A supplier of long trim parts for cars needs a component assembly cell for one standing operator. It is an enclosed, lit booth in which a part is loaded, inserts are pushed into its walls, screws are tightened and the part is taken out. On today's open benches some inserts are forgotten, so each insert must be proven present and each tightening torque recorded.

The operator's hands enter in every cycle. Powered motion that could hurt them must have stopped before they reach it. If air or power fails, the part may neither drop nor come loose. The cell stands indoors on a flat floor and is moved by fork truck when the line changes.

The maker builds special machines. It has two fitters and a mill for blocks up to 500 mm, and no money for dedicated tooling.

| Need | Target or limit |
|---|---|
| Part | up to 10 kg, walls 3 mm |
| Its locating holes | three of 10 mm; from the first, the second lies 467 mm right and 345 mm back, the third 237 mm right, 405 mm back and 242 mm higher |
| Inserts, up to 8 mm across | two pushed inward through side walls, 642 mm apart inside; one in the middle, pushed toward the operator |
| Push on each insert | 200 N |
| Screws | up to 20 N m |
| Hand approach | 2,000 mm/s, ISO 13855 |
| Floor space in use, doors shut, operator's place and mains cord apart | 2.6 m wide, 2.0 m deep |
| Height | 3.0 m |
| Mass | 600 kg |
| Truck forks | 120 x 40 mm, 550 mm centres |
| Supply | 230 V, 16 A socket, 1,200 W; air at 6 bar |
| Volume | 2 a year |
| Cost to build | €60,000 each |

## Design

**Who does the work**

The brief lists four jobs: hold, push, screw, lift out. The first question is whether a robot arm should do the screwing. An arm whose wrist takes 20 N m, with its programming, would eat a large part of €60,000, and a person must still load every part. So the operator guides a corded angle nutrunner, and the cell itself only clamps, presses and lifts. With the hand about 250 mm from the spindle, 20 N m kicks back with 20 / 0.25 = 80 N. A pistol tool with a 100 mm lever would give 200 N. The nutrunner's transducer measures each torque, for its controller to record.

Plant air is there, so cylinders drive these motions. At 5 bar a 25 mm bore gives 491 mm² x 0.5 N/mm² = 245 N for each insert. A 20 mm bore gives 157 N, below the 200 N asked.

**Holding on when the air is gone**

A plain air clamp lets go when its line is vented. I buy toggle clamps whose lever goes 2° past centre; there the load itself keeps them shut, up to 1,700 N. Three stand on each side, two pressing down and one pressing rearward. After a stop they stay shut until air opens them.

The part rests on acetal pads and is located by a hardened round pin and two diamond pins. The second pin is relieved along its line to the first, so that their pitch may stray. The third is relieved only from left to right, so the play that its 405 mm rearward pitch needs has to be worked out. At each side wall an aluminium anvil backs the part from inside while a guided cylinder pushes from outside. A 5 mm pilot carries the insert into a groove in the anvil, 10 mm wide and open at the top.

The middle insert needs a tower, because its line lies 235 mm above the tooling plate. The moment is 245 N x 235 mm = 58 N m. It pulls on two front screws 115 mm from the rear edge, so each takes at most 250 N. The ram runs on two 12 mm rods, 70 mm apart, in bronze bushes. Fully out, the tip is 139 mm from the middle of 30 mm bushes with 0.06 mm of play, so it can wander about 0.3 mm.

A 40 mm cylinder under the deck raises the finished part by up to 40 mm; the pins stand only 16 mm proud. It pushes with 628 N at full pressure, against about 120 N for the part and its carrier, so it has its own regulator. A spring-applied lock of 900 N grips its rod whenever the air is off. The middles of the side inserts are then still at least 14 mm below the anvils' tops, so the operator lifts the part the rest of the way.

**A hand in every cycle**

A sliding door would cost time in each cycle and add one more moving thing. I choose a light curtain with 14 mm resolution. My estimate for a stop by the dump valves alone is 12 ms for the curtain, 10 for the controller, 25 for the valve and 48 for the air to leave: 95 ms, or 190 mm of hand travel. The nearest moving point is the tip of an open front clamp, 85 mm behind the front posts. Beams at the posts would be far too close, so they stand 118 mm ahead of them, which gives 203 mm. Quick-exhaust valves at the clamp lines keep the venting short. Matt black steel guards cover the curtain units, and a black polycarbonate cover closes the gap in front of the deck from below, to within 20 mm of the beams. Its screws go in dry, because thread lock cracks polycarbonate.

Curtain, hatch switch and emergency stop all vent the cylinders. Only the emergency stop cuts the nutrunner's outlet, since the operator must reach in to use it.

**What stands on the forks**

With 600 kg on four legs, each leg pulls 1,470 N on a low rail, 512 mm outside the fork pocket's edge: 750 N m. A 50 x 75 x 3 mm steel tube has a section modulus of 14,750 mm³, so it sees 51 MPa. A 40 mm aluminium slot profile has less than half the 10,667 mm³ of a solid square, which means over 140 MPa, and bolted joints besides. So the base is sawn S235 tube, welded and painted. The booth above carries little and will be altered often, so there the slot profile wins: sawn, drilled in jigs, and closed with 6 mm ABS panels in its slots.

The deck is 10 mm aluminium, about 50 kg. In steel it would weigh 144 kg and take my 520 kg estimate past the limit. Its pads are drilled through the deck after welding, so weld distortion can't put the holes out of line.

The fixture stands on its own tooling plate, 140 mm above the deck. That leaves room for the lift's guide rods and the tubes, and lets the fitters build the fixture on a bench. The mill stops at 500 mm, so the tooling plate is routed, like the two nest plates on it. Anvils, locators and the press tower are small milled pieces, screwed and dowelled. At two a year nothing that we make is moulded or cast. Sheet brackets and guards are laser-cut and bent; pins and bushes are turned.

The control cabinet could go behind the booth. That makes the cell 2,002 mm deep and blocks the rear hatch, so it stands on two outriggers on the left. The air panel is outside the right wall. Tubes rise through bushes in deck and tooling plate; field cables enter the cabinet through a split frame that passes their plugs.

Four vision sensors on posts look down at the nests, a camera looks from the roof, and presence sensors sit in the anvils. These lie 35 mm above the inserts' line and see only the part, so vision sensors and camera must prove the inserts.

**Putting it together**

Weld, drill and paint the base. Hang the lift under the deck and screw the deck down. Lower the fixture in by its four eyes, then tighten the lift's rods from above while they stand in their bushes, which sets their spacing. Raise the left wall, rear wall, roof and right wall. Hatch, air panel, curtain, cabinet, operator box and tool follow. For service, the hatch gives a 660 mm wide way to the back of the fixture.

**Against the brief**

- Part: 10 kg is met by the lift and its lock, if the part's centre of mass, which the buyer must still give, lies over the lift's 90 x 56 mm seat. For the operator, who carries the part in and out by hand, 10 kg is missed until the balancer described below is worked out. Walls of 3 mm are met: the shut clamps leave a gap of 1 mm, and their rubber tips give the other 2 mm. Pins of 10 mm stand at the given hole positions, and the anvil faces are 642 mm apart.
- Inserts: 8 mm is met by the 10 mm grooves and by the 10 mm pocket in the middle press's tip. The push is met at the cylinders: 245 N less about 10% for friction leaves 220 N against 200 N, to be measured at the tips. The middle wall has no anvil behind it, so whether it bears the push is to be tested.
- Screws: 20 N m is met, as the tool's peak; its steady rating is 8 N m. By heat that allows the peak for (8/20)² = 16% of the time, against which the cycle's screws must be checked.
- Proof of inserts and torque: the sensors are there; their reliability is to be tested.
- Loss of air or power: the shut toggles hold the part without air. How far the lift sinks before its lock grips is to be tested. Returning air opens the lock while the lift's valve still stands vented, so a raised part could sink: the lock needs its own valve, which opens only once the cylinder is filled.
- Hand approach: to be tested. The margin is 13 mm on an unmeasured stop time. Above 1,600 mm the front is open, so reaching over the field must be checked too.
- Floor space: met, 2,300 mm wide with the operator box swung out, 1,740 mm deep.
- Height: met, 2,680 mm to the top of the stack light.
- Mass: 520 kg is an estimate without the balancer and its rail, which may add 80 kg at most; to be weighed.
- Forks: met, the pockets are 144 x 44 mm inside.
- Supply: the 16 A socket is met, at about 5 A. 1,000 W for the tool at its peak and 200 W at 24 V would reach the 1,200 W before the power supply's own losses, so I cap the tool's controller at 900 W when it is first run. With a power supply of 90% efficiency the 24 V side draws 200 / 0.9 = 222 W, and 900 + 222 = 1,122 W would lie 78 W under the limit. Efficiency and 24 V load are estimates, so this isn't shown yet. The cap may slow the last turn of a screw; the draw is to be measured, and the cap lowered if it is too high. The air is set from 6 to 5 bar.
- Light: a 40 W LED lamp hangs under the roof; its light on the work is to be measured.
- Volume: 2 a year need no dedicated tooling, but the two fitters' hours are still to be worked out.
- Cost: not costed; parts and hours must be added up against the €60,000 before release. The hand-guided tool, air cylinders, sawn tube and slot profile serve it.

Some weak spots stay open. The third pin is 728 mm behind the cover's front edge, a long reach that comes from the safety distance. The buyer's shortest operator must try it on a mock-up; if it is too far, a quicker stop must let beams and cover move back. The lift's seat is still 578 mm behind that edge, where lifting 10 kg in every cycle can strain a back. An air balancer on a rail under the roof must carry the part in and out; it needs a lock against loss of air, and its feed from ahead of the dump valves, which open at every reach through the curtain. Its path past lamp and camera, whether the slot-profile roof bears it, and its cost have to be worked out. The bright sloping plate is 140 mm from the beams, where shiny faces need 131 mm, as a mirrored beam can miss a hand. The front posts and the deck's edge are only 118 mm away, the screw bin 85 mm, the tray's arm 50 mm, the cover's front edge and the guards about 20 mm. So posts, sills, deck, bin, guards, tool holder and the whole base are painted in a coarse matt black; black anodising can still mirror infrared. The tool holder's bought angle brackets stay bright, as they sit behind the sender's window, where no beam reaches them. Swung in against the tool holder, the grey operator box hangs 100 mm above the top beam, so its underside must still be painted matt too. The slot profile is sprayed on its outer faces only, so that its slots keep their width. The cover is black sheet, rubbed dull with coarse paper, because the solvents in paint can craze polycarbonate. A test rod must still be run through the whole field, with the tool in its holder, 33 mm in front of the beams.

The model that follows doesn't have the balancer, the lock's own valve or the operator box's matt underside yet, and all three hold up its release.

design.py (build123d, millimetres) builds the pieces and their assembly, and ends with product, the parts list, where each made piece names the folder of its shop programs. Its other words: bodies: what moves as one, the first standing still; joins: how the copies of a body hold; joints: a tree, each at 0 in the pose drawn; stops: copies that meet at the end of a range; loops: pins that close a linkage; couples: gears, screws, belts and cables; cables: drawn only; order: each copy with the way it comes from, and how far; show: about six seconds of the product at work; beside: lies by the product; carries: the load of its use; yearly: how many are made in a year; spec: the ratings, loads, sizes and flows of such a product; drives: what moves each axis; tools: tool points with their payload; tolerances: datums, sizes and fits that matter, by piece. Part 1 of 6:

FILE: design.py
"""Component assembly cell: a one-operator booth with an air-driven fixture and a hand nutrunner.

x to the right, y rearward from the front posts, z up from the floor. Millimetres and degrees.
"""
import math
from collections import defaultdict
from contextlib import contextmanager
from functools import cache
from itertools import cycle

from build123d import *


EX, EY, EZ = Vector(1, 0, 0), Vector(0, 1, 0), Vector(0, 0, 1)
SIDES = (-1, 1)
HAND = {-1: "left", 1: "right"}

# ---- Threads, ISO metric
PITCH = {3: 0.5, 4: 0.7, 5: 0.8, 6: 1, 8: 1.25, 10: 1.5, 12: 1.75, 16: 2}
CLEAR = {3: 3.4, 4: 4.5, 5: 5.5, 6: 6.6, 8: 9, 10: 11, 16: 17.5}
CAP_HEAD = {3: 5.5, 4: 7, 5: 8.5, 6: 10, 8: 13, 10: 16}
BUTTON_HEAD = {4: (7.6, 2.2), 5: (9.5, 2.75), 6: (10.5, 3.3), 8: (14, 4.4)}
KEY = {3: 2.5, 4: 3, 5: 4, 6: 5, 8: 6, 10: 8}
COUNTERBORE = {4: 8, 5: 10, 6: 11, 8: 15, 10: 18}
SUNK_HEAD = 17.9  # ISO 10642 M8
RIVET_NUT = {5: (7, 8.5), 6: (9, 10.5)}  # hole, and length when set
G_1_8, G_1_4 = (9.73, 0.907, 7, 13), (13.16, 1.337, 10, 17)  # ISO 228 ports: diameter, pitch, depth, and the flats of a fitting
LEAD_IN = 0.5

# ---- Booth
WIDTH, DEPTH, HEIGHT = 1800, 1100, 2450
P = 40  # slot profile, slot 8
SLOT, LIP, SLOT_ROOM, SLOT_FLANK, SLOT_FLOOR, SLOT_DEPTH = 8.2, 3, 20, 8, 11, 12.5
CORE, VOID, VOID_AT, PROFILE_R, END_THREAD, KEY_HOLE = 6.8, 5.4, 15, 2, 24, 7
DECK, DECK_T = 735, 10
SIDE_X, POST_X, INNER_X = WIDTH / 2, WIDTH / 2 - P / 2, WIDTH / 2 - P
FRONT_Y, MID_Y, REAR_Y, WALL_Y = P / 2, DEPTH / 2, DEPTH - P / 2, DEPTH - P
SILL_Z, GIRT_Z, LINTEL_Z, EAVE_Z = DECK + P / 2, 1585, 1795, HEIGHT - P / 2
POST_Z0, POST_Z1 = DECK + P, HEIGHT - P
POST_L, BAY = POST_Z1 - POST_Z0, (DEPTH - 3 * P) / 2
JAMB_X = INNER_X - BAY - P / 2
OPENING = 2 * JAMB_X - P
HATCH_GAP = 5
HATCH_W, HATCH_H = OPENING - 2 * HATCH_GAP, LINTEL_Z - P / 2 - POST_Z0 - 2 * HATCH_GAP
HATCH_Z = (POST_Z0 + LINTEL_Z - P / 2) / 2
HINGE_T, HINGE_SPREAD = 8, 330
PANEL_T, PANEL_IN, GASKET_IN, GASKET_W = 6, 11, 12, 16
LOWER_PANE = (BAY, GIRT_Z - P / 2 - POST_Z0)
UPPER_PANE = (BAY, POST_Z1 - GIRT_Z - P / 2)
TRANSOM_PANE = ((OPENING - P) / 2, POST_Z1 - LINTEL_Z - P / 2)
HATCH_PANE = (HATCH_W - 2 * P, HATCH_H - 2 * P)
FRONT_ROOF_PANE, REAR_ROOF_PANE = (INNER_X - P / 2, BAY), (2 * INNER_X, BAY)
JOINER_T, JOINER_W, JOINER_ARM, JOINER_STEM = 4, 36, 42, 62
STRAP_Y = 290
DUCT_W, DUCT_D, DUCT_X, DUCT_SLOT, DUCT_PITCH = 50, 60, -822, 12, 37
DUCT_TOP, TOP_DUCT_END = 2425, 118

# ---- Base
LEG, RAIL_W, RAIL_H, TUBE_WALL, TUBE_R = 75, 50, 75, 3, 5
FRAME_Z = DECK - DECK_T
TOP_RAIL_Z, LOW_RAIL_Z = FRAME_Z - RAIL_H / 2, 462
LEG_X, LEG_YS = SIDE_X - LEG / 2, (LEG / 2, DEPTH - LEG / 2)
RECESS, RECESS_X = 120, 550  # the front rail steps back at 45 degrees
MITRE = 22.5
POCKET_W, POCKET_H, POCKET_X = 150, 50, 275
FOOT_Z, FOOT_T, FOOT_W, FOOT_XS = 123, 12, 100, (715, 965)
CASTER_X, CASTER_HOLES, CASTER_D, CASTER_TRAIL = 770, (80, 60), 100, 30
LEVELLER_X, LEVELLER_PAD, LEVELLER_TOP = 940, (75, 35), 195
PAD, PAD_T = 60, 10
PADS = [(s * x, y) for s in SIDES for x, y in ((SIDE_X - RAIL_W - PAD / 2, 170), (SIDE_X - RAIL_W - PAD / 2, 800),
                                              (620, DEPTH - RAIL_W - PAD / 2), (250, RECESS + RAIL_W + PAD / 2))]

# ---- Curtain guards and sensor posts
GUARD_T, GUARD_W, GUARD_FRONT, GUARD_BACK, GUARD_ZS, SHEET_CORNER = 3, 110, -140, 36, (700, 1612), 5
GUARD_PITCH = 187  # from the tee plate's lowest screw down
GUARD_SCREW_ZS = [GIRT_Z - JOINER_ARM - k * GUARD_PITCH for k in (4, 3, 2, 1)]
CURTAIN, CURTAIN_MOUNT_ZS, BEAM_Y = 32, (850, 1500), -118  # the beams lie over 200 from all that moves, and over 131 from the sloping plate
CURTAIN_FIELD, CURTAIN_END = (720, 1600), 5  # the beams begin below the deck
CURTAIN_BRACKET_W, CURTAIN_BRACKET_T, CURTAIN_BRACKET_DROP, CURTAIN_BRACKET_END = 30, 3, 22, 14
COVER_T, COVER_LAP, COVER_GAP, COVER_EAR, COVER_PLAY, COVER_HOLE = 10, 65, 20, 60, 5, 8  # cover over the recess
COVER_SCREWS = [(s * x, y) for s in SIDES for x, y in ((130, 168), (490, 168), (665, 72), (820, 40))]
STAND_AT, STAND, STAND_FOOT, STAND_HOLES, STAND_T, STAND_TOP = ((730, 335), (755, 590)), 50, 115, 88, 10, 1175
HOOD_T, HOOD_XS, HOOD_D, HOOD_H, HOOD_RETURN, HOOD_SCREWS = 2, (-80, 42), 62, 205, 42, (-22, 26)
HOOD_END_SCREW, HOOD_HOLE, HOOD_PLAY = 15, 6, 0.8  # the hood is screwed to its shelf's front and end; its return stands clear
EYE, EYE_PIVOT, EYE_TILT, EYE_CABLE_X, GROMMET_D = (50, 32, 76), (-35, 125), 45, 8, 18  # vision sensor; it looks down at the nest
EYE_BRACKET_W, EYE_BRACKET_T, EYE_SCREWS, EYE_ARC, EYE_SWING = 60, 3, 18, 24, 60

# ---- Fixture
TABLE_X, TABLE_YS, TABLE, TABLE_T = 570, (150, 800), 875, 15
BEARER_YS, BEARER_X = (TABLE_YS[0] + P / 2, TABLE_YS[1] - P / 2), 555
BEARER_Z, BEARER_NUT_X = TABLE - TABLE_T - P / 2, 150
SUPPORT_X, SUPPORT_D, SUPPORT_H = 400, 50, TABLE - TABLE_T - P - DECK
SLOPE, SLOPE_L, SLOPE_T, SLOPE_ARM_T, SLOPE_ARM_W, SLOPE_SCREWS = 45, 178, 3, 12, 24, (55, 145)
RISER_H, RISER_W, RISER_SCREWS = 85, 56, (15, 85)
TOP_CLAMPS = {"middle": (455, 390), "rear": (415, 570)}
FRONT_CLAMP = (417, 246, 912)
BRACKET_W, BRACKET_H, BRACKET_D, BRACKET_T, BRACKET_SCREWS = 130, 95, 50, 15, (45, 34)
NEST_T, NEST_SCREWS, NEST_DOWELS = 15, ((232, 280), (368, 325), (282, 400), (366, 604)), ((283, 325), (283, 600))
DOWEL, DOWEL_PRESS, DOWEL_SLIP, DOWEL_SLOT = (8, 24), 7.96, 8.03, (8.05, 12)  # for ISO 2338, 8 m6
SMALL_DOWEL, SMALL_PRESS, SMALL_SLIP, SMALL_IN = (6, 20), 5.97, 6.03, 10  # for ISO 2338, 6 m6
RAMP, RAMP_ANGLE = 5, 30  # on anvils and pads: it leads the work down onto the pins
REST_H, REST_W, REST_L, REST_FLANGE, REST_COLUMN, REST_SCREWS = 46, 36, 76, 12, 40, 29
CONTACT_W, CONTACT_T, CONTACT_IN, CONTACT_PLAY, PAD_SUNK = 24, 14, 4, 0.3, 7
WORK_T, SQUEEZE = 3, 2  # the workpiece's wall, and how far a clamp's rubber tip gives on it
SIDE_PRESS, SIDE_STROKE, SIDE_BODY, SIDE_SCREWS = (410, 480), 25, (62, 93, 42), ((17, -21), (45, 21))
SIDE_Z, SIDE_PLATE, SIDE_TIP = TABLE + NEST_T + SIDE_BODY[2] / 2, (6, 16), (16, 47)
SIDE_PILOT, SIDE_DOWELS, ANVIL_DOWELS = (5, 10), (31, 21), (10, 18)  # the pilot carries the insert
ANVIL_X, ANVIL_W, ANVIL_H, ANVIL_T, ANVIL_SCREWS, ANVIL_EYES = 321, 56, 75, 20, (36, 16), (16, 56)
ANVIL_GROOVE = (10, 12)  # wide and deep, for an insert to 8 across
LOCATORS, LOCATOR, LOCATOR_H, LOCATOR_SCREWS, LOCATOR_SUNK = ((-237, 225), (230, 570)), 50, 45, 14, 13
PIN_D, PIN_SEAT, PIN_IN, PIN_OUT, PIN_TAPER = 10, DOWEL_SLIP, 12, 16, 6
DIAMOND, DIAMOND_COLLAR = (8.4, 14.4), 2  # diagonals of the relief
LUGS, LUG_D, LUG_H = ((548, 315), (548, 620)), 25, 48  # evenly about the fixture's centre of mass
SPLITTER, SPLITTER_SCREWS, SPLITTER_PITCH = (450, 680), 46, 20
CENTRE_REST_Y, CENTRE_REST_H, CENTRE_REST_SCREWS, CENTRE_PAD_X = 245, 42, 56, 30
TABLE_WAYS, DECK_WAYS, WAY_D = ((-330, 705), (330, 705), (120, 705)), ((-330, 705), (330, 705), (120, 705)), 56

# ---- Pneumatic toggle clamp; x toward the work, z up from its base, origin under the lever's pivot
LEVER_PIVOT, LEVER_L, LINK_L = (0, 12), 52, 22
PAST_CENTRE = 2  # degrees that the lever has gone past its dead centre when the piston meets its stop
ARM_PIVOT, TRUNNION = (-15, 36.5), (-100, 46)
ARM_REACH, ARM_END, ARM_OPEN, SPINDLE_DROP = 92, 106, 100, 55
CLAMP_HOLES, CLAMP_FLOOR = [(x, y) for x in (6, -70) for y in (-20, 20)], 4
CLAMP_BORE, CLAMP_BARREL, CLAMP_BARREL_XS, CLAMP_PIN = 32, 46, (-90, 12), 6

# ---- Centre lift; it raises the finished work off its pins
LIFT_Y, LIFT_STROKE, LIFT_SQUARE, LIFT_L, LIFT_HOLES, LIFT_WH, LIFT_SPIGOT = 480, 40, 54, 145, 38, 30, (35, 4)  # ISO 15552, bore 40
LIFT_LOCK = 60  # the rod lock on its front cap
SHELF_Z, SHELF_T, SHELF_X, SHELF_D = 467, 12, 110, 120
HANGER_T, HANGER_SCREWS, HANGER_GUARD_ZS = 20, 40, (25, 225)
LIFT_GUARD_T, LIFT_GUARD_YS, LIFT_GUARD_ZS = 2, (400, 560), (402, 720)
LIFT_ROD_X, LIFT_ROD_D, LIFT_ROD_L, PUSH_ROD_D = 55, 16, 110, 20
COUPLER_D, COUPLER_L, COUPLER_THREAD = 30, 50, 20
LIFT_BUSH, LIFT_BUSH_FLANGE = (22, 40), (30, 5)
CARRIER_Z, CARRIER, CARRIER_SUNK, CRADLE, CRADLE_SCREW_X = 886, (160, 100, 20), {8: 9, 10: 11}, (140, 56, 44), 25
IO_BLOCK, IO_SCREWS = (577, 450), 45

# ---- Centre press
PRESS_Z, PRESS_STROKE, TOWER_X, CHEEK_T, TOWER_YS, TOWER_TOP = 1110, 50, 50, 12, (610, 745), 1150
CHEEK_FOOT_YS, CHEEK_TOP_YS, CHEEK_EYE_Y = (630, 725), (655, 705), 706
EYE_GAP = 2  # from a presence sensor to the guide rod that it sees
GUIDE_YS, GUIDE_H, GUIDE_SCREW_Z, PRESS_ROD_X, PRESS_ROD_D, PRESS_ROD_L, PRESS_BUSH_D = (615, 645), 76, 29, 35, 12, 115, 16
NOSE_HOLE, NOSE_WEB, NOSE_NUT, NOSE_POCKET = 22.5, 10, (32, 11), 45  # ISO 6432, bore 25: M22 x 1.5; the pocket takes the nut's socket
GUIDE_DOWEL_Z, CHEEK_DOWEL_Y = 16, 680
RAM_YS, RAM, TIP, TIP_SCREW_Z, TIP_GRIP = (586, 606), (90, 60), (28, 56, 45), 19, 18

# ---- Control cabinet
CABINET_XS, CABINET_YS, CABINET_H, CABINET_T, CABINET_RIM = (-1175, -912), (75, 875), 1000, 1.5, 28
CABINET_Z = LOW_RAIL_Z + RAIL_H / 2
CABINET_Y, OUTRIGGER_L, CABINET_BOLT_XS, CABINET_TIE_Z = sum(CABINET_YS) / 2, 270, (-1125, -975), 1470
OUTRIGGER_YS = (CABINET_YS[0] + 30, CABINET_YS[1] - 30)
DOOR_T, DOOR_GAP, DOOR_OPEN, DOOR_HINGE_ZS = 19, 3, 120, (650, 1350)
BACKPLATE_X, BACKPLATE, BACKPLATE_T, BACKPLATE_HOLES = -930, (720, 840), 2.5, (680, 800)
FRAME_EARTH_Y, BOOTH_EARTH_X, PANEL_EARTH, LUG_L = 850, -680, (-330, 800), 22
WALL_EARTH, DOOR_EARTH, EARTH_STUD = (-1100, 800), (790, 900), 11
DIN_L, DIN_ZS, DIN_SCREWS, PANEL_DUCT_ZS = 580, (1240, 1000, 760), 280, (1360, 1120, 880, 640)

# ---- Operator box, tray and tool
BOX_Z, BOX_OFF, BOX_TURN, BOX, BOX_T, BOX_LID, BOX_LUGS = 1858, 178, 45, (230, 310, 150), 1.5, 14, (95, 182)
SWIVEL, SWIVEL_D, SWIVEL_ZS, SWIVEL_OFF, SWIVEL_BOSS, SWIVEL_SCREWS = (-935, FRONT_Y), 20, (1700, 2010), 35, 26, 25
BAR_WASHER, DOG = (10.5, 28, 4), (5.5, 4)  # DIN 6340 M10, and the point of ISO 4028 M8
BOX_SWING = (-74, 50.5)  # from where its plate meets the front post to where it meets the tool holder
BOX_PLATE_T, BOX_PLATE_XS, BOX_PLATE_ZS = 8, (-140, 200), (-225, 210)
TRAY_AT, TRAY_TURN, TRAY, TRAY_T = (-912, -355, 950), 60, (350, 200), 10
TRAY_POST, TRAY_TUBE, TRAY_ARM_Z = (-855, -280), 60, 640
YELLOW_BIN, YELLOW_BIN_AT, STEEL_BIN, STEEL_BIN_AT, BIN_T, BIN_SCREWS = (155, 76, 152), (-78, 30), (118, 90, 112), (115, -32), 1.5, 35
START_AT, START_OUT, START_T, START_SCREWS = -135, 42, 3, 18
WRAP_AT, WRAP_Z, WRAP_D, WRAP_STRIP, WRAP_PITCH, WRAP_TURNS = (-893, -290), 655, 12, (12, 1), 22, 10  # round the leads beside the tray's post
HOLDER_X, HOLDER_Y, HOLDER_Z, HOLDER_POST_L, HOLDER_PLATE, HOLDER_SCREW_ZS = -930, -125, 1637, 165, (56, 95, 10), (1482, 1504)
CUP_D, CUP_WALL, CUP_L, CUP_MOUTH = 34, 3, 105, 45
TOOL_TILT = 25
TOOL_AT = (-835, HOLDER_Y - P / 2 - HOLDER_PLATE[2] - CUP_D / 2, 1482)
TOOL_RATIO, TOOL_BEVEL_TEETH = 20, (10, 14)  # planetary reducer and bevel pair
SQUARE, SQUARE_ZS, SOCKET_D, SOCKET_PIN = 9.5, (108, 119), 18, 3  # ISO 1174, 3/8 inch

# ---- Fittings in the booth
CONTROLLER_PLATE_XS, CONTROLLER_PLATE_ZS, CONTROLLER_PLATE_T = (-760, -330), (1558, 1990), 6
CONTROLLER_PLATE_SCREWS = ((-JAMB_X, 1932), (-JAMB_X, 1665), (-695, GIRT_Z), (-425, GIRT_Z))
CONTROLLER_AT, CONTROLLER, CONTROLLER_SCREWS, CONTROLLER_PLUG_XS = (-551, 1790), (192, 395, 190), (70, 150), (-45, 0, 45)
OUTLET_Z, OUTLET_LUGS = 1478, 66
TIE_BASE, TIE_BASE_AT = 28, (-560, 1535)
LAMP, LAMP_Y, LAMP_Z, LAMP_HANGER_X, LAMP_CLIP_XS = (1370, 100, 72), 625, 2358, 305, (310, 625)
CAMERA_Y, CAMERA_BAR_L, CAMERA_DROP_X, CAMERA_DROP_L, CAMERA_Z, CAMERA_PLATE_T = 170, 330, 60, 90, 2195, 6
STACK_X, STACK_D = -832, 55
MONITOR_AT, MONITOR_TURN, MONITOR, VESA = (578, 285, 1655), -33, (500, 312, 22), 100
RACK_YS, RACK_ZS, RACK_D, RACK_T, RACK_BAR_T, RACK_BAR_Z, RACK_SCREW_ZS = (2, 590), (1730, 2128), 48, 1.5, 4, 1985, (1790, 2070)
SLEEVE_YS = (165, 410)
AIR_RAIL_ZS, AIR_RAIL_Y0, AIR_PLATE_YS, AIR_PLATE_T, AIR_PLATE_SCREW_YS = (1070, 1455), 45, (165, 1025), 6, (190, 1000)
AIR_UNIT_AT, REGULATOR_AT, VALVES_AT, VALVE_PITCH = (400, 1360), (300, 1150), (860, 1340), 32
CLIP_OFF, CLIP_SCREW, CLIP_FOOT, TOOL_CLIP, SUPPLY_Y = 25, 16, 6, (-835, 500), 220  # clips of the tool cable and the air supply
MAT_AT, MAT, MAT_EDGE, TREAD, TREAD_PITCH = (65, -675), (1600, 880, 14), 100, (38, 10, 2), 40


def cos(angle):
    return math.cos(math.radians(angle))


def sin(angle):
    return math.sin(math.radians(angle))


def tan(angle):
    return math.tan(math.radians(angle))


def about(size, middle=0):
    """From and to of a size that is centred."""
    return middle - size / 2, middle + size / 2


def grid(dx, dy, z=0, x=0, y=0):
    """Four points, dx by dy apart."""
    return [(a, b, z) for a in about(dx, x) for b in about(dy, y)]


# ======================================================================== Features
HOLE_TABLE = []  # every drilled feature of the piece being built; the machine programs read it


def outline(corners):
    """A sketch through corners (x, y) or (x, y, radius)."""
    with BuildSketch() as sketch:
        with BuildLine():
            Polyline(*[c[:2] for c in corners], close=True)
        make_face()
        for radius in sorted({c[2] for c in corners if len(c) > 2 and c[2]}):
            fillet([v for v in sketch.vertices() if any(c[2:] == (radius,) and math.dist(c[:2], (v.X, v.Y)) < 0.001 for c in corners)], radius)
    return sketch.sketch


def rounded(xs, ys, radius=0):
    """A rectangular sketch from and to."""
    width, height = abs(xs[1] - xs[0]), abs(ys[1] - ys[0])
    with BuildSketch() as sketch:
        with Locations((sum(xs) / 2, sum(ys) / 2)):
            if radius:
                RectangleRounded(width, height, radius)
            else:
                Rectangle(width, height)
    return sketch.sketch


def slotted_hole(width, length):
    """A sketch of a slot along y."""
    with BuildSketch() as sketch:
        SlotOverall(length, width, rotation=90)
    return sketch.sketch


def prism(sketch, span, along=EZ, mode=Mode.ADD):
    """Extrudes a sketch over span; it is drawn in x, y (along EZ), x, z (along EY) or y, z (along EX)."""
    plane = Plane.XY if along == EZ else Plane.XZ if along == EY else Plane.YZ
    extrude(Pos(along * span[0]) * (plane * sketch), amount=span[1] - span[0], dir=along, mode=mode)


def block(xs, ys, zs, radius=0, along=EZ, mode=Mode.ADD):
    """A block from and to, its edges along one axis rounded."""
    first, second, span = (xs, ys, zs) if along == EZ else (xs, zs, ys) if along == EY else (ys, zs, xs)
    prism(rounded(first, second, radius), span, along, mode)


def boss(points, way, d, length, mode=Mode.ADD):
    """Cylinders that start at the points."""
    with Locations(*[Plane(p, z_dir=way) for p in points]):
        Cylinder(d / 2, length, align=(Align.CENTER, Align.CENTER, Align.MIN), mode=mode)


def bore(points, way, d, depth):
    boss(points, way, d, depth, Mode.SUBTRACT)


def hexagon(flats, span, plane=Plane.XY, mode=Mode.ADD):
    prism_of = outline([(flats / 2 / cos(30) * cos(a), flats / 2 / cos(30) * sin(a)) for a in range(0, 360, 60)])
    extrude(plane.offset(span[0]) * prism_of, amount=span[1] - span[0], dir=plane.z_dir, mode=mode)


def turned(corners, plane=Plane.XY, mode=Mode.ADD):
    """Revolves corners (radius, height[, fillet]) about the plane's normal."""
    side = Plane(plane.origin, plane.x_dir, -plane.y_dir)
    revolve(side * outline(corners), Axis(plane.origin, plane.z_dir), mode=mode)


def note(kind, points, way, d, depth, **more):
    HOLE_TABLE.extend(dict(kind=kind, at=tuple(p), way=tuple(way), d=d, depth=depth, **more) for p in points)


def drilled(points, way, d, depth):
    """Through holes."""
    bore(points, way, d, depth)
    note("drill", points, way, d, depth, through=True)


def reamed(points, way, d, depth, through=True):
    """H7 holes with a lead-in."""
    with Locations(*[Plane(p, z_dir=-way) for p in points]):
        CounterSinkHole(d / 2, d / 2 + LEAD_IN, depth, 90)
    note("ream", points, way, d, depth, through=through)


def dowel_seats(points, way):
    """Blind, for small dowels."""
    reamed(points, way, SMALL_PRESS, SMALL_IN + 2, through=False)


def tap_drill(size, pitch):
    return round(size - pitch + 0.01, 1)


def tapped(points, way, size, depth, through=True, pitch=None):
    """Threads, drawn at the major diameter; a blind one is drilled 2.5 pitches deeper."""
    pitch = pitch or PITCH[size]
    bore(points, way, size, depth)
    if not through:
        bore(points, way, tap_drill(size, pitch), depth + 2.5 * pitch)
    note("tap", points, way, size, depth, through=through, pitch=pitch)


def counterbored(points, way, size, depth, sunk, head=None):
    head = head or COUNTERBORE[size]
    bore(points, way, CLEAR[size], depth)
    bore(points, way, head, sunk)
    note("counterbore", points, way, CLEAR[size], depth, through=True, head=head, sunk=sunk)


def countersunk(points, way, depth, d=CLEAR[8], head=SUNK_HEAD):
    """For ISO 10642 M8, unless sizes are given."""
    with Locations(*[Plane(p, z_dir=-way) for p in points]):
        CounterSinkHole(d / 2, head / 2, depth, 90)
    note("countersink", points, way, d, depth, through=True, head=head)


def rivet_nut_holes(points, way, size, depth):
    d = RIVET_NUT[size][0]
    countersunk(points, way, depth, d, d + 2 * LEAD_IN)


def folded(path, t, radius=None):
    """The section of a bent sheet: path is its outer face, turning left; the metal lies to the left of it."""
    radius, points = radius or t, [Vector(*p) for p in path]
    ways = [(b - a).normalized() for a, b in zip(points, points[1:])]
    lefts = [EZ.cross(w) for w in ways]
    outer, inner = [path[0]], [tuple(points[0] + lefts[0] * t)[:2]]
    for point, before, after, a, b in zip(points[1:], ways, ways[1:], lefts, lefts[1:]):
        left = before.cross(after).Z > 0
        other = point + (a + b) * (t / (1 + a.dot(b)))
        outer.append((point.X, point.Y, radius + t if left else radius))
        inner.append((other.X, other.Y, radius if left else radius + t))
    return outline([*outer, path[-1], tuple(points[-1] + lefts[-1] * t)[:2], *inner[::-1]])


def upright_sheet(path, t, zs):
    """A folded sheet from and to in z, its four free corners rounded."""
    sheet = extrude(Plane.XY.offset(zs[0]) * folded(path, t), amount=zs[1] - zs[0], dir=EZ, mode=Mode.PRIVATE)
    corners = [e for e in sheet.edges() if min(math.dist(tuple(e.center())[:2], end) for end in (path[0], path[-1])) < 0.6 * t and e.length < 1.1 * t]
    add(sheet.fillet(SHEET_CORNER, corners))

# ======================================================================== Base: sawn tube and laser-cut plate, welded
def tube(w, h, length, mitres=(0, 0)):
    """Rectangular tube along z from 0; a mitre passes through the axis and rises toward +x."""
    ends = [tan(m) * w for m in mitres]
    with BuildPart() as part:
        block(about(w), about(h), (-w, length + w), TUBE_R)
        block(about(w - 2 * TUBE_WALL), about(h - 2 * TUBE_WALL), (-w, length + w), TUBE_R - TUBE_WALL, mode=Mode.SUBTRACT)
        prism(outline([(-w, -ends[0]), (w, ends[0]), (w, length + ends[1]), (-w, length - ends[1])]), about(2 * h), EY, Mode.INTERSECT)
    return part.part


LONG_RAIL_L, SIDE_RAIL_L = WIDTH - 2 * LEG, DEPTH - 2 * LEG
KNEE_X = RECESS_X + RAIL_W / 2 * tan(MITRE)  # where the middle lines of recess rail and knee meet
KNEE_L, STUB_L = RECESS / sin(2 * MITRE), SIDE_X - LEG - KNEE_X - RECESS
DECK_BEARER_L = DEPTH - RECESS - 2 * RAIL_W
TRAY_ARM_L = -TRAY_POST[1] - TRAY_TUBE / 2
TRAY_POST_Z = TRAY_ARM_Z - TRAY_TUBE / 2
TRAY_POST_L = TRAY_AT[2] - TRAY_T - TRAY_POST_Z


def make_leg():
    return tube(LEG, LEG, FRAME_Z - FOOT_Z - FOOT_T)


def make_long_rail():
    return tube(RAIL_W, RAIL_H, LONG_RAIL_L)


def make_low_side_rail():
    with BuildPart() as part:
        add(tube(RAIL_W, RAIL_H, SIDE_RAIL_L))
        rivet_nut_holes([(0, RAIL_H / 2, FRAME_EARTH_Y - LEG)], -EY, 6, TUBE_WALL)  # for the frame's earth lug
    return part.part


def make_top_side_rail():
    with BuildPart() as part:
        add(tube(RAIL_W, RAIL_H, SIDE_RAIL_L))
        rivet_nut_holes([(RAIL_W / 2, 0, SIDE_RAIL_L / 2 + s * STRAP_Y) for s in SIDES], -EX, 6, TUBE_WALL)
    return part.part


def make_front_stub():
    return tube(RAIL_W, RAIL_H, STUB_L, (0, MITRE))


def make_knee():
    return tube(RAIL_W, RAIL_H, KNEE_L, (MITRE, MITRE))


def make_recess_rail():
    return tube(RAIL_W, RAIL_H, 2 * KNEE_X, (MITRE, -MITRE))


def make_deck_bearer():
    return tube(RAIL_W, RAIL_H, DECK_BEARER_L)


def make_fork_pocket():
    return tube(POCKET_W, POCKET_H, DEPTH)


def make_outrigger():
    """It is drilled after welding, through the holes in the cabinet's floor."""
    with BuildPart() as part:
        add(tube(RAIL_W, RAIL_H, OUTRIGGER_L))
        rivet_nut_holes([(0, RAIL_H / 2, -SIDE_X - x) for x in CABINET_BOLT_XS], -EY, 6, TUBE_WALL)
    return part.part


def make_tray_arm():
    return tube(TRAY_TUBE, TRAY_TUBE, TRAY_ARM_L)


def make_tray_post():
    return tube(TRAY_TUBE, TRAY_TUBE, TRAY_POST_L)


def make_foot_plate():
    """x from the leg's middle outward."""
    with BuildPart() as part:
        block([x - LEG_X for x in FOOT_XS], about(FOOT_W), (0, FOOT_T), 6)
        drilled(grid(*CASTER_HOLES, FOOT_T, CASTER_X - LEG_X), -EZ, CLEAR[8], FOOT_T)
        bore([(LEVELLER_X - LEG_X, 0, 0)], EZ, CLEAR[16], FOOT_T)
    return part.part


def make_deck_pad():
    """It is welded in blank, and then drilled and tapped through the deck's own hole."""
    with BuildPart() as part:
        block(about(PAD), about(PAD), (0, PAD_T), 3)
        tapped([(0, 0, PAD_T)], -EZ, 8, PAD_T)
    return part.part


STANDS = [(s * x, y) for s in SIDES for x, y in STAND_AT]
EYE_WAYS = [(s * (x + EYE_CABLE_X), y) for s in SIDES for x, y in STAND_AT]
HANGER_X = SHELF_X - HANGER_T / 2
DUCT_Y = WALL_Y - DUCT_D / 2


def make_deck():
    edge = RECESS_X + RECESS
    with BuildPart() as part:
        prism(outline([(-SIDE_X, 0, 5), (-edge, 0, 5), (-RECESS_X, RECESS, 5), (RECESS_X, RECESS, 5), (edge, 0, 5),
                       (SIDE_X, 0, 5), (SIDE_X, DEPTH, 5), (-SIDE_X, DEPTH, 5)]), (0, DECK_T))
        countersunk([(x, y, DECK_T) for x, y in PADS], -EZ, DECK_T)
        countersunk(grid(2 * HANGER_X, 2 * HANGER_SCREWS, DECK_T, 0, LIFT_Y), -EZ, DECK_T)
        countersunk([(s * SUPPORT_X, y, 0) for s in SIDES for y in BEARER_YS], EZ, DECK_T)
        tapped([p for x, y in STANDS for p in grid(STAND_HOLES, STAND_HOLES, DECK_T, x, y)], -EZ, 6, DECK_T)
        tapped([(s * IO_BLOCK[0], IO_BLOCK[1] + k * IO_SCREWS, DECK_T) for s in SIDES for k in SIDES], -EZ, 6, DECK_T)
        tapped([(x, y, DECK_T) for x, y in [(TOOL_CLIP[0] + CLIP_SCREW, TOOL_CLIP[1]), *COVER_SCREWS]], -EZ, 6, DECK_T)
        bore([(0, LIFT_Y, 0)], EZ, PUSH_ROD_D + 5, DECK_T)
        bore([(x, y, 0) for x, y in DECK_WAYS], EZ, WAY_D, DECK_T)  # ways for tubes and cables
        bore([(x, y, 0) for x, y in EYE_WAYS], EZ, GROMMET_D, DECK_T)
        block(about(DUCT_W - 6, DUCT_X), about(DUCT_D - 6, DUCT_Y), (0, DECK_T), 6, mode=Mode.SUBTRACT)
    return part.part


def make_recess_cover():
    """Keeps hands from coming up behind the curtain, and lies just under the sloping plate's lower edge. It is matt, so that it mirrors no beam."""
    front, back, knee = BEAM_Y + COVER_GAP, RECESS + COVER_LAP, RECESS_X + COVER_LAP * tan(MITRE)
    tip, inside = SIDE_X - COVER_PLAY, INNER_X - COVER_PLAY
    half = [(tip, front, 4), (tip, -2 * COVER_PLAY, 4), (inside, -2 * COVER_PLAY, 6), (inside, COVER_EAR, 4), (knee + back - COVER_EAR, COVER_EAR, 6), (knee, back, 4)]
    notch = SUPPORT_D + 2 * COVER_PLAY
    with BuildPart() as part:
        prism(outline(half + [(-x, y, r) for x, y, r in half[::-1]]), (0, COVER_T))
        for s in SIDES:
            prism(Pos(s * SUPPORT_X, BEARER_YS[0] + notch / 2) * slotted_hole(notch, 2 * notch), (0, COVER_T), mode=Mode.SUBTRACT)
        drilled([(x, y, COVER_T) for x, y in COVER_SCREWS], -EZ, COVER_HOLE, COVER_T)  # wide, so that it can grow when warm
    return part.part


# ======================================================================== Booth: slot profile, panels, joining plates
def slot_section():
    """The corners of the 40 x 40 profile, once round, and those of its four voids."""
    h = P / 2
    slot = [(SLOT / 2, h), (SLOT / 2, h - LIP), (SLOT_ROOM / 2, h - LIP), (SLOT_ROOM / 2, h - SLOT_FLANK), (SLOT_FLOOR / 2, h - SLOT_DEPTH)]
    side = [(h, h, PROFILE_R), *slot, *[(-x, y) for x, y in slot[::-1]]]
    corners = [(x * cos(a) - y * sin(a), x * sin(a) + y * cos(a), *r) for a in range(0, 360, 90) for x, y, *r in side]
    voids = [[(x + i * VOID / 2, y + j * VOID / 2) for i, j in ((-1, -1), (1, -1), (1, 1), (-1, 1))] for x, y, _ in grid(2 * VOID_AT, 2 * VOID_AT)]
    return corners, voids


@cache
def slot_sketch():
    corners, voids = slot_section()
    with BuildSketch() as sketch:
        add(outline(corners))
        for void in voids:
            Polygon(*void, align=None, mode=Mode.SUBTRACT)
        Circle(CORE / 2, mode=Mode.SUBTRACT)
    return sketch.sketch


def profile(length, ends=(), across_x=(), across_y=(), sunk=()):
    """Slot profile along z from 0. ends: those with an M8 thread; across: (place, diameter) of holes along x or y;
    sunk: (place, face) of M6 screws whose heads pass the lips and bear on the slot's floor."""
    with BuildPart() as part:
        prism(slot_sketch(), (0, length))
        for end in ends:
            tapped([(0, 0, end * length)], -EZ if end else EZ, 8, END_THREAD, through=False)
        for way, places in ((EX, across_x), (EY, across_y)):
            for z, d in places:
                drilled([way * (P / 2) + EZ * z], -way, d, P)
        for z, face in sunk:
            drilled([face * (P / 2) + EZ * z], -face, COUNTERBORE[6], LIP + 1)
            drilled([face * (P / 2) + EZ * z], -face, CLEAR[6], P)
    return part.part


BOTH = (0, 1)
POST_YS = (FRONT_Y, MID_Y, REAR_Y)


def make_eave_rail():
    return profile(DEPTH, (), [(y, CLEAR[8]) for y in POST_YS], [(y, KEY_HOLE) for y in POST_YS])


def make_sill_rail():
    return profile(DEPTH, (), [(REAR_Y, CLEAR[8])], [(y, KEY_HOLE) for y in POST_YS])


def make_wall_post():
    return profile(POST_L, BOTH)


def make_rear_post():
    return profile(POST_L, BOTH, [(GIRT_Z - POST_Z0, CLEAR[8])])


def make_girt():
    return profile(BAY)


def make_short_beam():
    return profile(BAY, BOTH)


def make_roof_beam():
    return profile(2 * INNER_X, BOTH, [(INNER_X, KEY_HOLE)])


def make_rear_rail():
    return profile(2 * INNER_X, BOTH, (), [(INNER_X + x, KEY_HOLE) for x in (-JAMB_X, 0, JAMB_X)])


def make_jamb():
    return profile(POST_L, BOTH, [(z - POST_Z0, KEY_HOLE) for z in (GIRT_Z, LINTEL_Z)])


def make_lintel():
    return profile(OPENING, BOTH, (), [(OPENING / 2, KEY_HOLE)])


def make_mullion():
    return profile(TRANSOM_PANE[1], BOTH)


def make_hatch_stile():
    return profile(HATCH_H, (), [(z, KEY_HOLE) for z in (P / 2, HATCH_H - P / 2)])


def make_hatch_rail():
    return profile(HATCH_PANE[0], BOTH)


def make_air_rail():
    return profile(DEPTH - AIR_RAIL_Y0, sunk=[(y - AIR_RAIL_Y0, EX) for y in (MID_Y, REAR_Y)])


def make_fixture_bearer():
    return profile(2 * BEARER_X, BOTH, (), [(BEARER_X + s * SUPPORT_X, CLEAR[8]) for s in SIDES])


def make_camera_bar():
    return profile(CAMERA_BAR_L, (), (), [(CAMERA_BAR_L / 2 + CAMERA_DROP_X, KEY_HOLE)], [(CAMERA_BAR_L / 2, -EY)])


def make_camera_drop():
    return profile(CAMERA_DROP_L, (1,))


HOLDER_ARM_L = -HOLDER_X + P / 2 - INNER_X


def make_holder_beam():
    return profile(-HOLDER_Y - P / 2, (1,))


def make_holder_arm():
    return profile(HOLDER_ARM_L, (), [(HOLDER_ARM_L - P / 2, CLEAR[8])], [(P / 2, CLEAR[8])])


def make_holder_post():
    return profile(HOLDER_POST_L, (1,))


def pane_outline(pane, reach=PANEL_IN):
    """A panel that reaches into the slots round an opening, with room to grow when warm; its corners are notched."""
    (a, b), notch = (size / 2 + reach for size in pane), reach + 1
    corner = [(a, b - notch), (a - notch, b - notch, 3.2), (a - notch, b)]
    half = corner + [(-x, y, *r) for x, y, *r in corner[::-1]]
    return outline(half + [(-x, -y, *r) for x, y, *r in half])


def panel(pane):
    with BuildPart() as part:
        prism(pane_outline(pane), (0, PANEL_T))
    return part.part


def make_lower_panel():
    return panel(LOWER_PANE)


def make_upper_panel():
    return panel(UPPER_PANE)


def make_transom_panel():
    return panel(TRANSOM_PANE)


def make_hatch_panel():
    return panel(HATCH_PANE)


def make_front_roof_panel():
    return panel(FRONT_ROOF_PANE)


def make_rear_roof_panel():
    with BuildPart() as part:
        add(panel(REAR_ROOF_PANE))
        drilled([(DUCT_X, DUCT_Y - (MID_Y + REAR_Y) / 2, PANEL_T)], -EZ, 16, PANEL_T)  # for the stack light's cable
    return part.part


def make_gasket(pane):
    """Self-adhesive foam round a panel's outer face, 3.2 thick and drawn as the slot squeezes it."""
    with BuildPart() as part:
        prism(pane_outline(pane, GASKET_IN), (PANEL_T, SLOT))
        block(*[about(size + 2 * (GASKET_IN - GASKET_W)) for size in pane], (PANEL_T, SLOT), mode=Mode.SUBTRACT)
    return part.part


TEE_HOLES = [(-JOINER_ARM, 0), (JOINER_ARM, 0), (0, JOINER_STEM)]
CROSS_HOLES = [*TEE_HOLES, (0, -JOINER_STEM)]


def joiner_half():
    w, arm, stem = JOINER_W / 2, JOINER_ARM + JOINER_W / 2, JOINER_STEM + JOINER_W / 2
    return [(arm, w, 3), (w, w, 6), (w, stem, 3), (-w, stem, 3), (-w, w, 6), (-arm, w, 3)]


def make_tee_plate():
    half = joiner_half()
    with BuildPart() as part:
        prism(outline(half + [(-x, -y, r) for x, y, r in (half[0], half[-1])]), (0, JOINER_T))
        bore([(x, y, 0) for x, y in TEE_HOLES], EZ, CLEAR[6], JOINER_T)
        bore([(0, 0, 0)], EZ, CLEAR[8], JOINER_T)
    return part.part


def make_cross_plate():
    half = joiner_half()
    with BuildPart() as part:
        prism(outline(half + [(-x, -y, r) for x, y, r in half]), (0, JOINER_T))
        bore([(x, y, 0) for x, y in CROSS_HOLES], EZ, CLEAR[6], JOINER_T)
    return part.part


STRAP_SPAN = SILL_Z - TOP_RAIL_Z


def make_strap():
    with BuildPart() as part:
        block(about(STRAP_SPAN + JOINER_W), about(JOINER_W + 8), (0, JOINER_T), 3)
        bore([(x, 0, 0) for x in about(STRAP_SPAN)], EZ, CLEAR[6], JOINER_T)
    return part.part


# ---- Curtain guards: x and y as on the right post, z from the floor
GUARD_X = SIDE_X + JOINER_T + GUARD_T


def make_right_guard():
    with BuildPart() as part:
        upright_sheet([(GUARD_X - GUARD_W, GUARD_FRONT), (GUARD_X, GUARD_FRONT), (GUARD_X, GUARD_BACK)], GUARD_T, GUARD_ZS)
        bore([(GUARD_X, FRONT_Y, z) for z in GUARD_SCREW_ZS], -EX, CLEAR[6], GUARD_T)
        bore([(GUARD_X, FRONT_Y, GIRT_Z - JOINER_ARM)], -EX, 14, GUARD_T)  # clears a screw of the tee plate
    return part.part


def make_left_guard():
    with BuildPart() as part:
        add(mirror(make_right_guard(), Plane.YZ, mode=Mode.PRIVATE))
    return part.part


def make_guard_packer():
    with BuildPart() as part:
        block((-20, GUARD_SCREW_ZS[-1] - GUARD_SCREW_ZS[0] + 20), about(30), (0, JOINER_T), 3)
        bore([(z - GUARD_SCREW_ZS[0], 0, 0) for z in GUARD_SCREW_ZS], EZ, CLEAR[6], JOINER_T)
    return part.part


CURTAIN_BACK = BEAM_Y + CURTAIN / 2


def make_curtain_bracket():
    """Its foot lies on y = 0 and its arm under z = 0. Two of them, arm on arm, carry the curtain; it is aimed about their bolt."""
    t, bolt = CURTAIN_BRACKET_T, CURTAIN_BACK / 2
    with BuildPart() as part:
        prism(folded([(0, -CURTAIN_BRACKET_DROP - CURTAIN_BRACKET_END), (0, 0), (bolt - CURTAIN_BRACKET_END, 0)], t), about(CURTAIN_BRACKET_W), EX)
        fillet([*part.edges().group_by(Axis.Z)[0].filter_by(Axis.Y), *part.edges().group_by(Axis.Y)[0].filter_by(Axis.Z)], SHEET_CORNER)
        bore([(0, 0, -CURTAIN_BRACKET_DROP)], -EY, CLEAR[6], t)
        bore([(0, bolt, 0)], -EZ, CLEAR[6], t)
    return part.part


# ---- Sensor posts: x outward from the tube's middle
STAND_L = STAND_TOP - DECK - 2 * STAND_T
HOOD_IN = HOOD_D / 2 - HOOD_T


def make_stand_foot():
    with BuildPart() as part:
        block(about(STAND_FOOT), about(STAND_FOOT), (0, STAND_T), 8)
        drilled(grid(STAND_HOLES, STAND_HOLES, STAND_T), -EZ, CLEAR[6], STAND_T)
        bore([(0, 0, 0)], EZ, STAND - 10, STAND_T)
    return part.part


def make_stand_tube():
    return tube(STAND, STAND, STAND_L)


def make_stand_shelf():
    end = HOOD_XS[1] - HOOD_T
    with BuildPart() as part:
        block((HOOD_XS[0], end), (-HOOD_IN, HOOD_IN - HOOD_PLAY), about(STAND_T), 4)
        tapped([(EYE_PIVOT[0] + k * EYE_SCREWS, 0, STAND_T / 2) for k in SIDES], -EZ, 5, STAND_T)
        bore([(EYE_CABLE_X, 0, -STAND_T / 2)], EZ, GROMMET_D, STAND_T)
        tapped([(x, -HOOD_IN, 0) for x in HOOD_SCREWS], EY, 5, 11, through=False)
        tapped([(end, HOOD_END_SCREW, 0)], -EX, 5, 11, through=False)
    return part.part


def make_sensor_bracket():
    """The sensor swings about the upper screw, and the one in the arc locks it; it serves on both sides."""
    face, pivot = EYE[1] / 2, EYE_PIVOT[1]
    with BuildSketch() as arc:
        SlotArc(CenterArc((0, pivot), EYE_ARC, -90 - EYE_SWING, 2 * EYE_SWING), CLEAR[5])
    with BuildPart() as part:
        prism(folded([(-face, 0), (face + EYE_BRACKET_T, 0), (face + EYE_BRACKET_T, pivot + 12)], EYE_BRACKET_T), about(EYE_BRACKET_W), EX)
        fillet([*part.edges().group_by(Axis.Z)[-1].filter_by(Axis.Y), *part.edges().group_by(Axis.Y)[0].filter_by(Axis.Z)], SHEET_CORNER)
        bore([(k * EYE_SCREWS, 0, 0) for k in SIDES], EZ, CLEAR[5], EYE_BRACKET_T)
        bore([(0, face, pivot)], EY, CLEAR[5], EYE_BRACKET_T)
        prism(arc.sketch, (face, face + EYE_BRACKET_T), EY, Mode.SUBTRACT)
    return part.part


def make_right_hood():
    (x0, x1), y = HOOD_XS, HOOD_D / 2
    with BuildPart() as part:
        upright_sheet([(x0, -y), (x1, -y), (x1, y), (x1 - HOOD_RETURN, y)], HOOD_T, (-8, HOOD_H - 8))
        bore([(x, -y, 0) for x in HOOD_SCREWS], EY, HOOD_HOLE, HOOD_T)
        bore([(x1, HOOD_END_SCREW, 0)], -EX, HOOD_HOLE, HOOD_T)
    return part.part


def make_left_hood():
    with BuildPart() as part:
        add(mirror(make_right_hood(), Plane.YZ, mode=Mode.PRIVATE))
    return part.part


# ======================================================================== Fixture
NEST_Z = TABLE + NEST_T
BRACKET_X = FRONT_CLAMP[0] - (CLAMP_HOLES[0][0] + CLAMP_HOLES[-1][0]) / 2
TOP_RESTS = [(x - ARM_REACH, y) for x, y in TOP_CLAMPS.values()]
SPINDLE_BELOW = SPINDLE_DROP - (LEVER_PIVOT[1] + LEVER_L - LINK_L)  # how far the shut spindle reaches under its clamp's base
FRONT_REST = (FRONT_CLAMP[0] - ARM_REACH, FRONT_CLAMP[1] + SPINDLE_BELOW - SQUEEZE + WORK_T + CONTACT_T - CONTACT_IN + REST_W / 2)
CHEEK_X = TOWER_X + CHEEK_T / 2


def both_sides(points):
    return [(s * x, y) for s in SIDES for x, y in points]


def screws_from_below():
    """M8 screws that come up through the tooling plate."""
    risers = [(x + dx, y) for x, y in TOP_CLAMPS.values() for dx in RISER_SCREWS]
    return both_sides([*risers, *LUGS, (CENTRE_REST_SCREWS, CENTRE_REST_Y)])


def locator_screws(x=0, y=0):
    return [(x + k * LOCATOR_SCREWS, y + k * LOCATOR_SCREWS) for k in SIDES]


def bracket_screws():
    return [(BRACKET_X + k * BRACKET_SCREWS[0], FRONT_CLAMP[1] + BRACKET_SCREWS[1]) for k in SIDES]


def make_tooling_plate():
    def top(points):
        return [(x, y, TABLE_T) for x, y in points]

    with BuildPart() as part:
        block(about(2 * TABLE_X), TABLE_YS, (0, TABLE_T), 3)
        drilled(top(screws_from_below() + both_sides([(SUPPORT_X, y) for y in BEARER_YS])), -EZ, CLEAR[8], TABLE_T)
        drilled(top(both_sides([*[(BEARER_NUT_X, y) for y in BEARER_YS], *[(CHEEK_X, y) for y in CHEEK_FOOT_YS]])), -EZ, CLEAR[6], TABLE_T)
        tapped(top(both_sides([*NEST_SCREWS, *bracket_screws()]) + [p for place in LOCATORS for p in locator_screws(*place)]), -EZ, 8, TABLE_T)
        tapped(top(both_sides([(SPLITTER[0] + k * SPLITTER_SCREWS, SPLITTER[1]) for k in SIDES])), -EZ, 6, TABLE_T)
        reamed(top([*both_sides(NEST_DOWELS), *LOCATORS]), -EZ, DOWEL_PRESS, TABLE_T)
        reamed(top(both_sides([(CHEEK_X, CHEEK_DOWEL_Y)])), -EZ, SMALL_SLIP, TABLE_T)
        reamed(top(both_sides([(LIFT_ROD_X, LIFT_Y)])), -EZ, LIFT_BUSH[0], TABLE_T)
        bore(top(TABLE_WAYS), -EZ, WAY_D, TABLE_T)
        bore(top([(0, LIFT_Y)]), -EZ, COUPLER_D + 6, TABLE_T)
    return part.part


def round_bar(d, length, edge=1):
    """The corners of a plain turned piece with chamfered ends."""
    r = d / 2
    return [(0, 0), (r - edge, 0), (r, edge), (r, length - edge), (r - edge, length), (0, length)]


def make_support():
    with BuildPart() as part:
        turned(round_bar(SUPPORT_D, SUPPORT_H))
        tapped([(0, 0, SUPPORT_H)], -EZ, 8, 19, through=False)
        tapped([(0, 0, 0)], EZ, 8, 19, through=False)
    return part.part


def make_lug_post():
    with BuildPart() as part:
        turned(round_bar(LUG_D, LUG_H))
        tapped([(0, 0, LUG_H)], -EZ, 10, 19, through=False)
        tapped([(0, 0, 0)], EZ, 8, 17, through=False)
    return part.part

def on_slope(down, under=0):
    """y and z of a point so far down the sloping plate's top face, and so far under it."""
    return TABLE_YS[0] - down * cos(SLOPE) + (under - SLOPE_T) * sin(SLOPE), TABLE - 1 - down * sin(SLOPE) - under * cos(SLOPE)


def make_sloping_plate():
    """-y runs down the slope. The top edge leans on the tooling plate, and the lower one lies just over the recess cover."""
    with BuildPart() as part:
        block(about(2 * TABLE_X), (-SLOPE_L, 0), (0, SLOPE_T), 3)
        bore([(s * (BEARER_X + SLOPE_ARM_T / 2), -d, 0) for s in SIDES for d in SLOPE_SCREWS], EZ, CLEAR[5], SLOPE_T)
    return part.part


def make_slope_arm():
    """Drawn in the cell's y and z; its top edge lies under the tooling plate, and its toe clears the recess cover."""
    low, high, back, toe = BEARER_Z - P / 2, BEARER_Z + P / 2, TABLE_YS[0] + P, DECK + COVER_T + 2
    under = SLOPE_T + SLOPE_ARM_W

    def level(z, depth):
        return on_slope((on_slope(0, depth)[1] - z) / sin(SLOPE), depth)

    with BuildPart() as part:
        prism(outline([(back, low, 3), (back, high, 3), (*level(high, SLOPE_T), 3), (*level(toe, SLOPE_T), 3), (*level(toe, under), 3),
                       (*level(low, under), 10)]), about(SLOPE_ARM_T))
        drilled([(BEARER_YS[0], BEARER_Z, SLOPE_ARM_T / 2)], -EZ, CLEAR[8], SLOPE_ARM_T)
        tapped([(*on_slope(d, SLOPE_T), 0) for d in SLOPE_SCREWS], Vector(sin(SLOPE), -cos(SLOPE), 0), 5, 12, through=False)
    return part.part


def make_riser():
    """x outward from its clamp's origin, y up."""
    with BuildPart() as part:
        prism(outline([(0, 0, 2), (100, 0, 2), (100, 50, 9), (114, RISER_H - 15, 2), (114, RISER_H, 2), (-20, RISER_H, 2),
                       (-20, RISER_H - 15, 2), (0, 35, 9)]), about(RISER_W))
        block((28, 72), (22, 58), about(RISER_W), 9, mode=Mode.SUBTRACT)
        tapped([(-x, RISER_H, z) for x, z in CLAMP_HOLES], -EY, 6, 14, through=False)
        tapped([(x, 0, 0) for x in RISER_SCREWS], EY, 8, 18, through=False)
    return part.part


def make_clamp_bracket():
    """Its face is y = 0, its foot z = 0."""
    span, height = CLAMP_HOLES[0][0] - CLAMP_HOLES[-1][0], FRONT_CLAMP[2] - TABLE
    with BuildPart() as part:
        block(about(BRACKET_W), (0, BRACKET_D), (0, BRACKET_H))
        block(about(BRACKET_W), (BRACKET_T, BRACKET_D), (BRACKET_T, BRACKET_H), mode=Mode.SUBTRACT)
        drilled([(k * BRACKET_SCREWS[0], BRACKET_SCREWS[1], BRACKET_T) for k in SIDES], -EZ, CLEAR[8], BRACKET_T)
        tapped([(x, 0, height + z) for x in about(span) for z in (CLAMP_HOLES[0][1], CLAMP_HOLES[1][1])], EY, 6, BRACKET_T)
    return part.part


def nest_fixings():
    """M6 screws that go down into the right nest plate: the rests, the anvil, the side press."""
    rests = [(x, y + k * REST_SCREWS) for x, y in TOP_RESTS for k in SIDES] + [(FRONT_REST[0] + k * REST_SCREWS, FRONT_REST[1]) for k in SIDES]
    anvil = [(ANVIL_X - ANVIL_SCREWS[0], SIDE_PRESS[1] + k * ANVIL_SCREWS[1]) for k in SIDES]
    press = [(SIDE_PRESS[0] + x, SIDE_PRESS[1] + k * abs(y)) for x, y in SIDE_SCREWS for k in SIDES]
    return rests, anvil, press


ANVIL_DOWEL_AT = [(ANVIL_X - ANVIL_DOWELS[0], SIDE_PRESS[1] + k * ANVIL_DOWELS[1]) for k in SIDES]
SIDE_DOWEL_AT = [(SIDE_PRESS[0] + SIDE_DOWELS[0], SIDE_PRESS[1] + k * SIDE_DOWELS[1]) for k in SIDES]


def make_nest_plate():
    """The right one, in the cell's x and y; turned over it serves on the left."""
    y0, y1 = about(104, SIDE_PRESS[1])
    with BuildPart() as part:
        prism(outline([(215, 264, 5), (382, 264, 5), (382, y0, 9), (480, y0, 5), (480, y1, 5), (382, y1, 9), (382, 620, 5),
                       (266, 620, 5), (266, 345, 9), (215, 345, 5)]), about(NEST_T))
        drilled([(x, y, NEST_T / 2) for x, y in NEST_SCREWS], -EZ, CLEAR[8], NEST_T)
        reamed([(*NEST_DOWELS[0], NEST_T / 2)], -EZ, DOWEL_SLIP, NEST_T)
        prism(Pos(*NEST_DOWELS[1]) * slotted_hole(*DOWEL_SLOT), about(NEST_T), mode=Mode.SUBTRACT)
        tapped([(x, y, NEST_T / 2) for some in nest_fixings() for x, y in some], -EZ, 6, NEST_T)
        reamed([(x, y, NEST_T / 2) for x, y in ANVIL_DOWEL_AT], -EZ, SMALL_SLIP, NEST_T)
        reamed([(x, y, NEST_T / 2) for x, y in SIDE_DOWEL_AT], -EZ, SMALL_PRESS, NEST_T)
    return part.part


def flanged_block(height):
    block(about(REST_L), about(REST_W), (0, REST_FLANGE))
    block(about(REST_COLUMN), about(REST_W), (REST_FLANGE, height))
    drilled([(k * REST_SCREWS, 0, REST_FLANGE) for k in SIDES], -EZ, CLEAR[6], REST_FLANGE)


def make_top_rest():
    with BuildPart() as part:
        flanged_block(REST_H)
        block(about(CONTACT_W + CONTACT_PLAY), about(REST_W), (REST_H - CONTACT_IN, REST_H), mode=Mode.SUBTRACT)
        tapped([(0, 0, REST_H - CONTACT_IN)], -EZ, 5, 12, through=False)
    return part.part


def make_front_rest():
    height, face = FRONT_CLAMP[2] - NEST_Z, -REST_W / 2
    with BuildPart() as part:
        flanged_block(REST_H)
        block(about(CONTACT_W + CONTACT_PLAY), (face, face + CONTACT_IN), (0, REST_H), mode=Mode.SUBTRACT)
        tapped([(0, face + CONTACT_IN, height)], EY, 5, 12, through=False)
    return part.part


RAMP_L = RAMP / tan(RAMP_ANGLE)


def make_contact_pad():
    """On a front rest its ramp is uppermost."""
    end = REST_W / 2
    with BuildPart() as part:
        block(about(CONTACT_W), about(REST_W), (0, CONTACT_T), 3)
        prism(outline([(end - RAMP_L, CONTACT_T), (end, CONTACT_T - RAMP), (end, CONTACT_T)]), about(CONTACT_W), EX, Mode.SUBTRACT)
        counterbored([(0, 0, CONTACT_T)], -EZ, 5, CONTACT_T, PAD_SUNK, head=11)
    return part.part


def make_anvil():
    """Backs the work against the side press; its face is x = 0. The insert goes into the groove, and leaves by its open top when the work is lifted."""
    foot, (width, depth) = ANVIL_SCREWS[0] + 12, ANVIL_GROOVE
    with BuildPart() as part:
        block((-foot, 0), about(ANVIL_W), (0, REST_FLANGE))
        block((-ANVIL_T, 0), about(ANVIL_W), (REST_FLANGE, ANVIL_H))
        prism(outline([(0, ANVIL_H - RAMP_L), (0, ANVIL_H), (-RAMP, ANVIL_H)]), about(ANVIL_W), EY, Mode.SUBTRACT)
        dowel_seats([(-ANVIL_DOWELS[0], k * ANVIL_DOWELS[1], 0) for k in SIDES], EZ)
        drilled([(-ANVIL_SCREWS[0], k * ANVIL_SCREWS[1], REST_FLANGE) for k in SIDES], -EZ, CLEAR[6], REST_FLANGE)
        prism(Pos(0, SIDE_Z - NEST_Z + ANVIL_H / 2) * slotted_hole(width, ANVIL_H + width), (-depth, 0), EX, Mode.SUBTRACT)
        tapped([(0, k * ANVIL_EYES[0], ANVIL_EYES[1]) for k in SIDES], -EX, 12, ANVIL_T, pitch=1)
    return part.part


SIDE_TIP_L = SIDE_TIP[1] + SIDE_PILOT[1]
SIDE_TIP_SECTION = [(0, 0), (SIDE_TIP[0] / 2 - 0.5, 0), (SIDE_TIP[0] / 2, 0.5), (SIDE_TIP[0] / 2, SIDE_TIP[1] - 18), (6, SIDE_TIP[1] - 14),
                    (6, SIDE_TIP[1] - 0.5), (5.5, SIDE_TIP[1]), (SIDE_PILOT[0] / 2 + 0.5, SIDE_TIP[1]), (SIDE_PILOT[0] / 2, SIDE_TIP[1] + 0.5),
                    (SIDE_PILOT[0] / 2, SIDE_TIP_L - 1.5), (SIDE_PILOT[0] / 2 - 1, SIDE_TIP_L), (0, SIDE_TIP_L)]


def make_side_tip():
    with BuildPart() as part:
        turned(SIDE_TIP_SECTION)
        tapped([(0, 0, 0)], EZ, 6, 13, through=False)
        drilled([(SIDE_TIP[0] / 2, 0, SIDE_TIP[1] / 2)], -EX, 4, SIDE_TIP[0])  # for a tommy bar
    return part.part


def make_locator():
    """One bore takes the plate's dowel from below and the pin from above."""
    with BuildPart() as part:
        block(about(LOCATOR), about(LOCATOR), (0, LOCATOR_H), 3)
        reamed([(0, 0, LOCATOR_H)], -EZ, PIN_SEAT, LOCATOR_H)
        counterbored([(x, y, LOCATOR_H) for x, y in locator_screws()], -EZ, 8, LOCATOR_H, LOCATOR_SUNK)
    return part.part


PIN_SHANK = PIN_SEAT + 0.04  # a press fit in H7
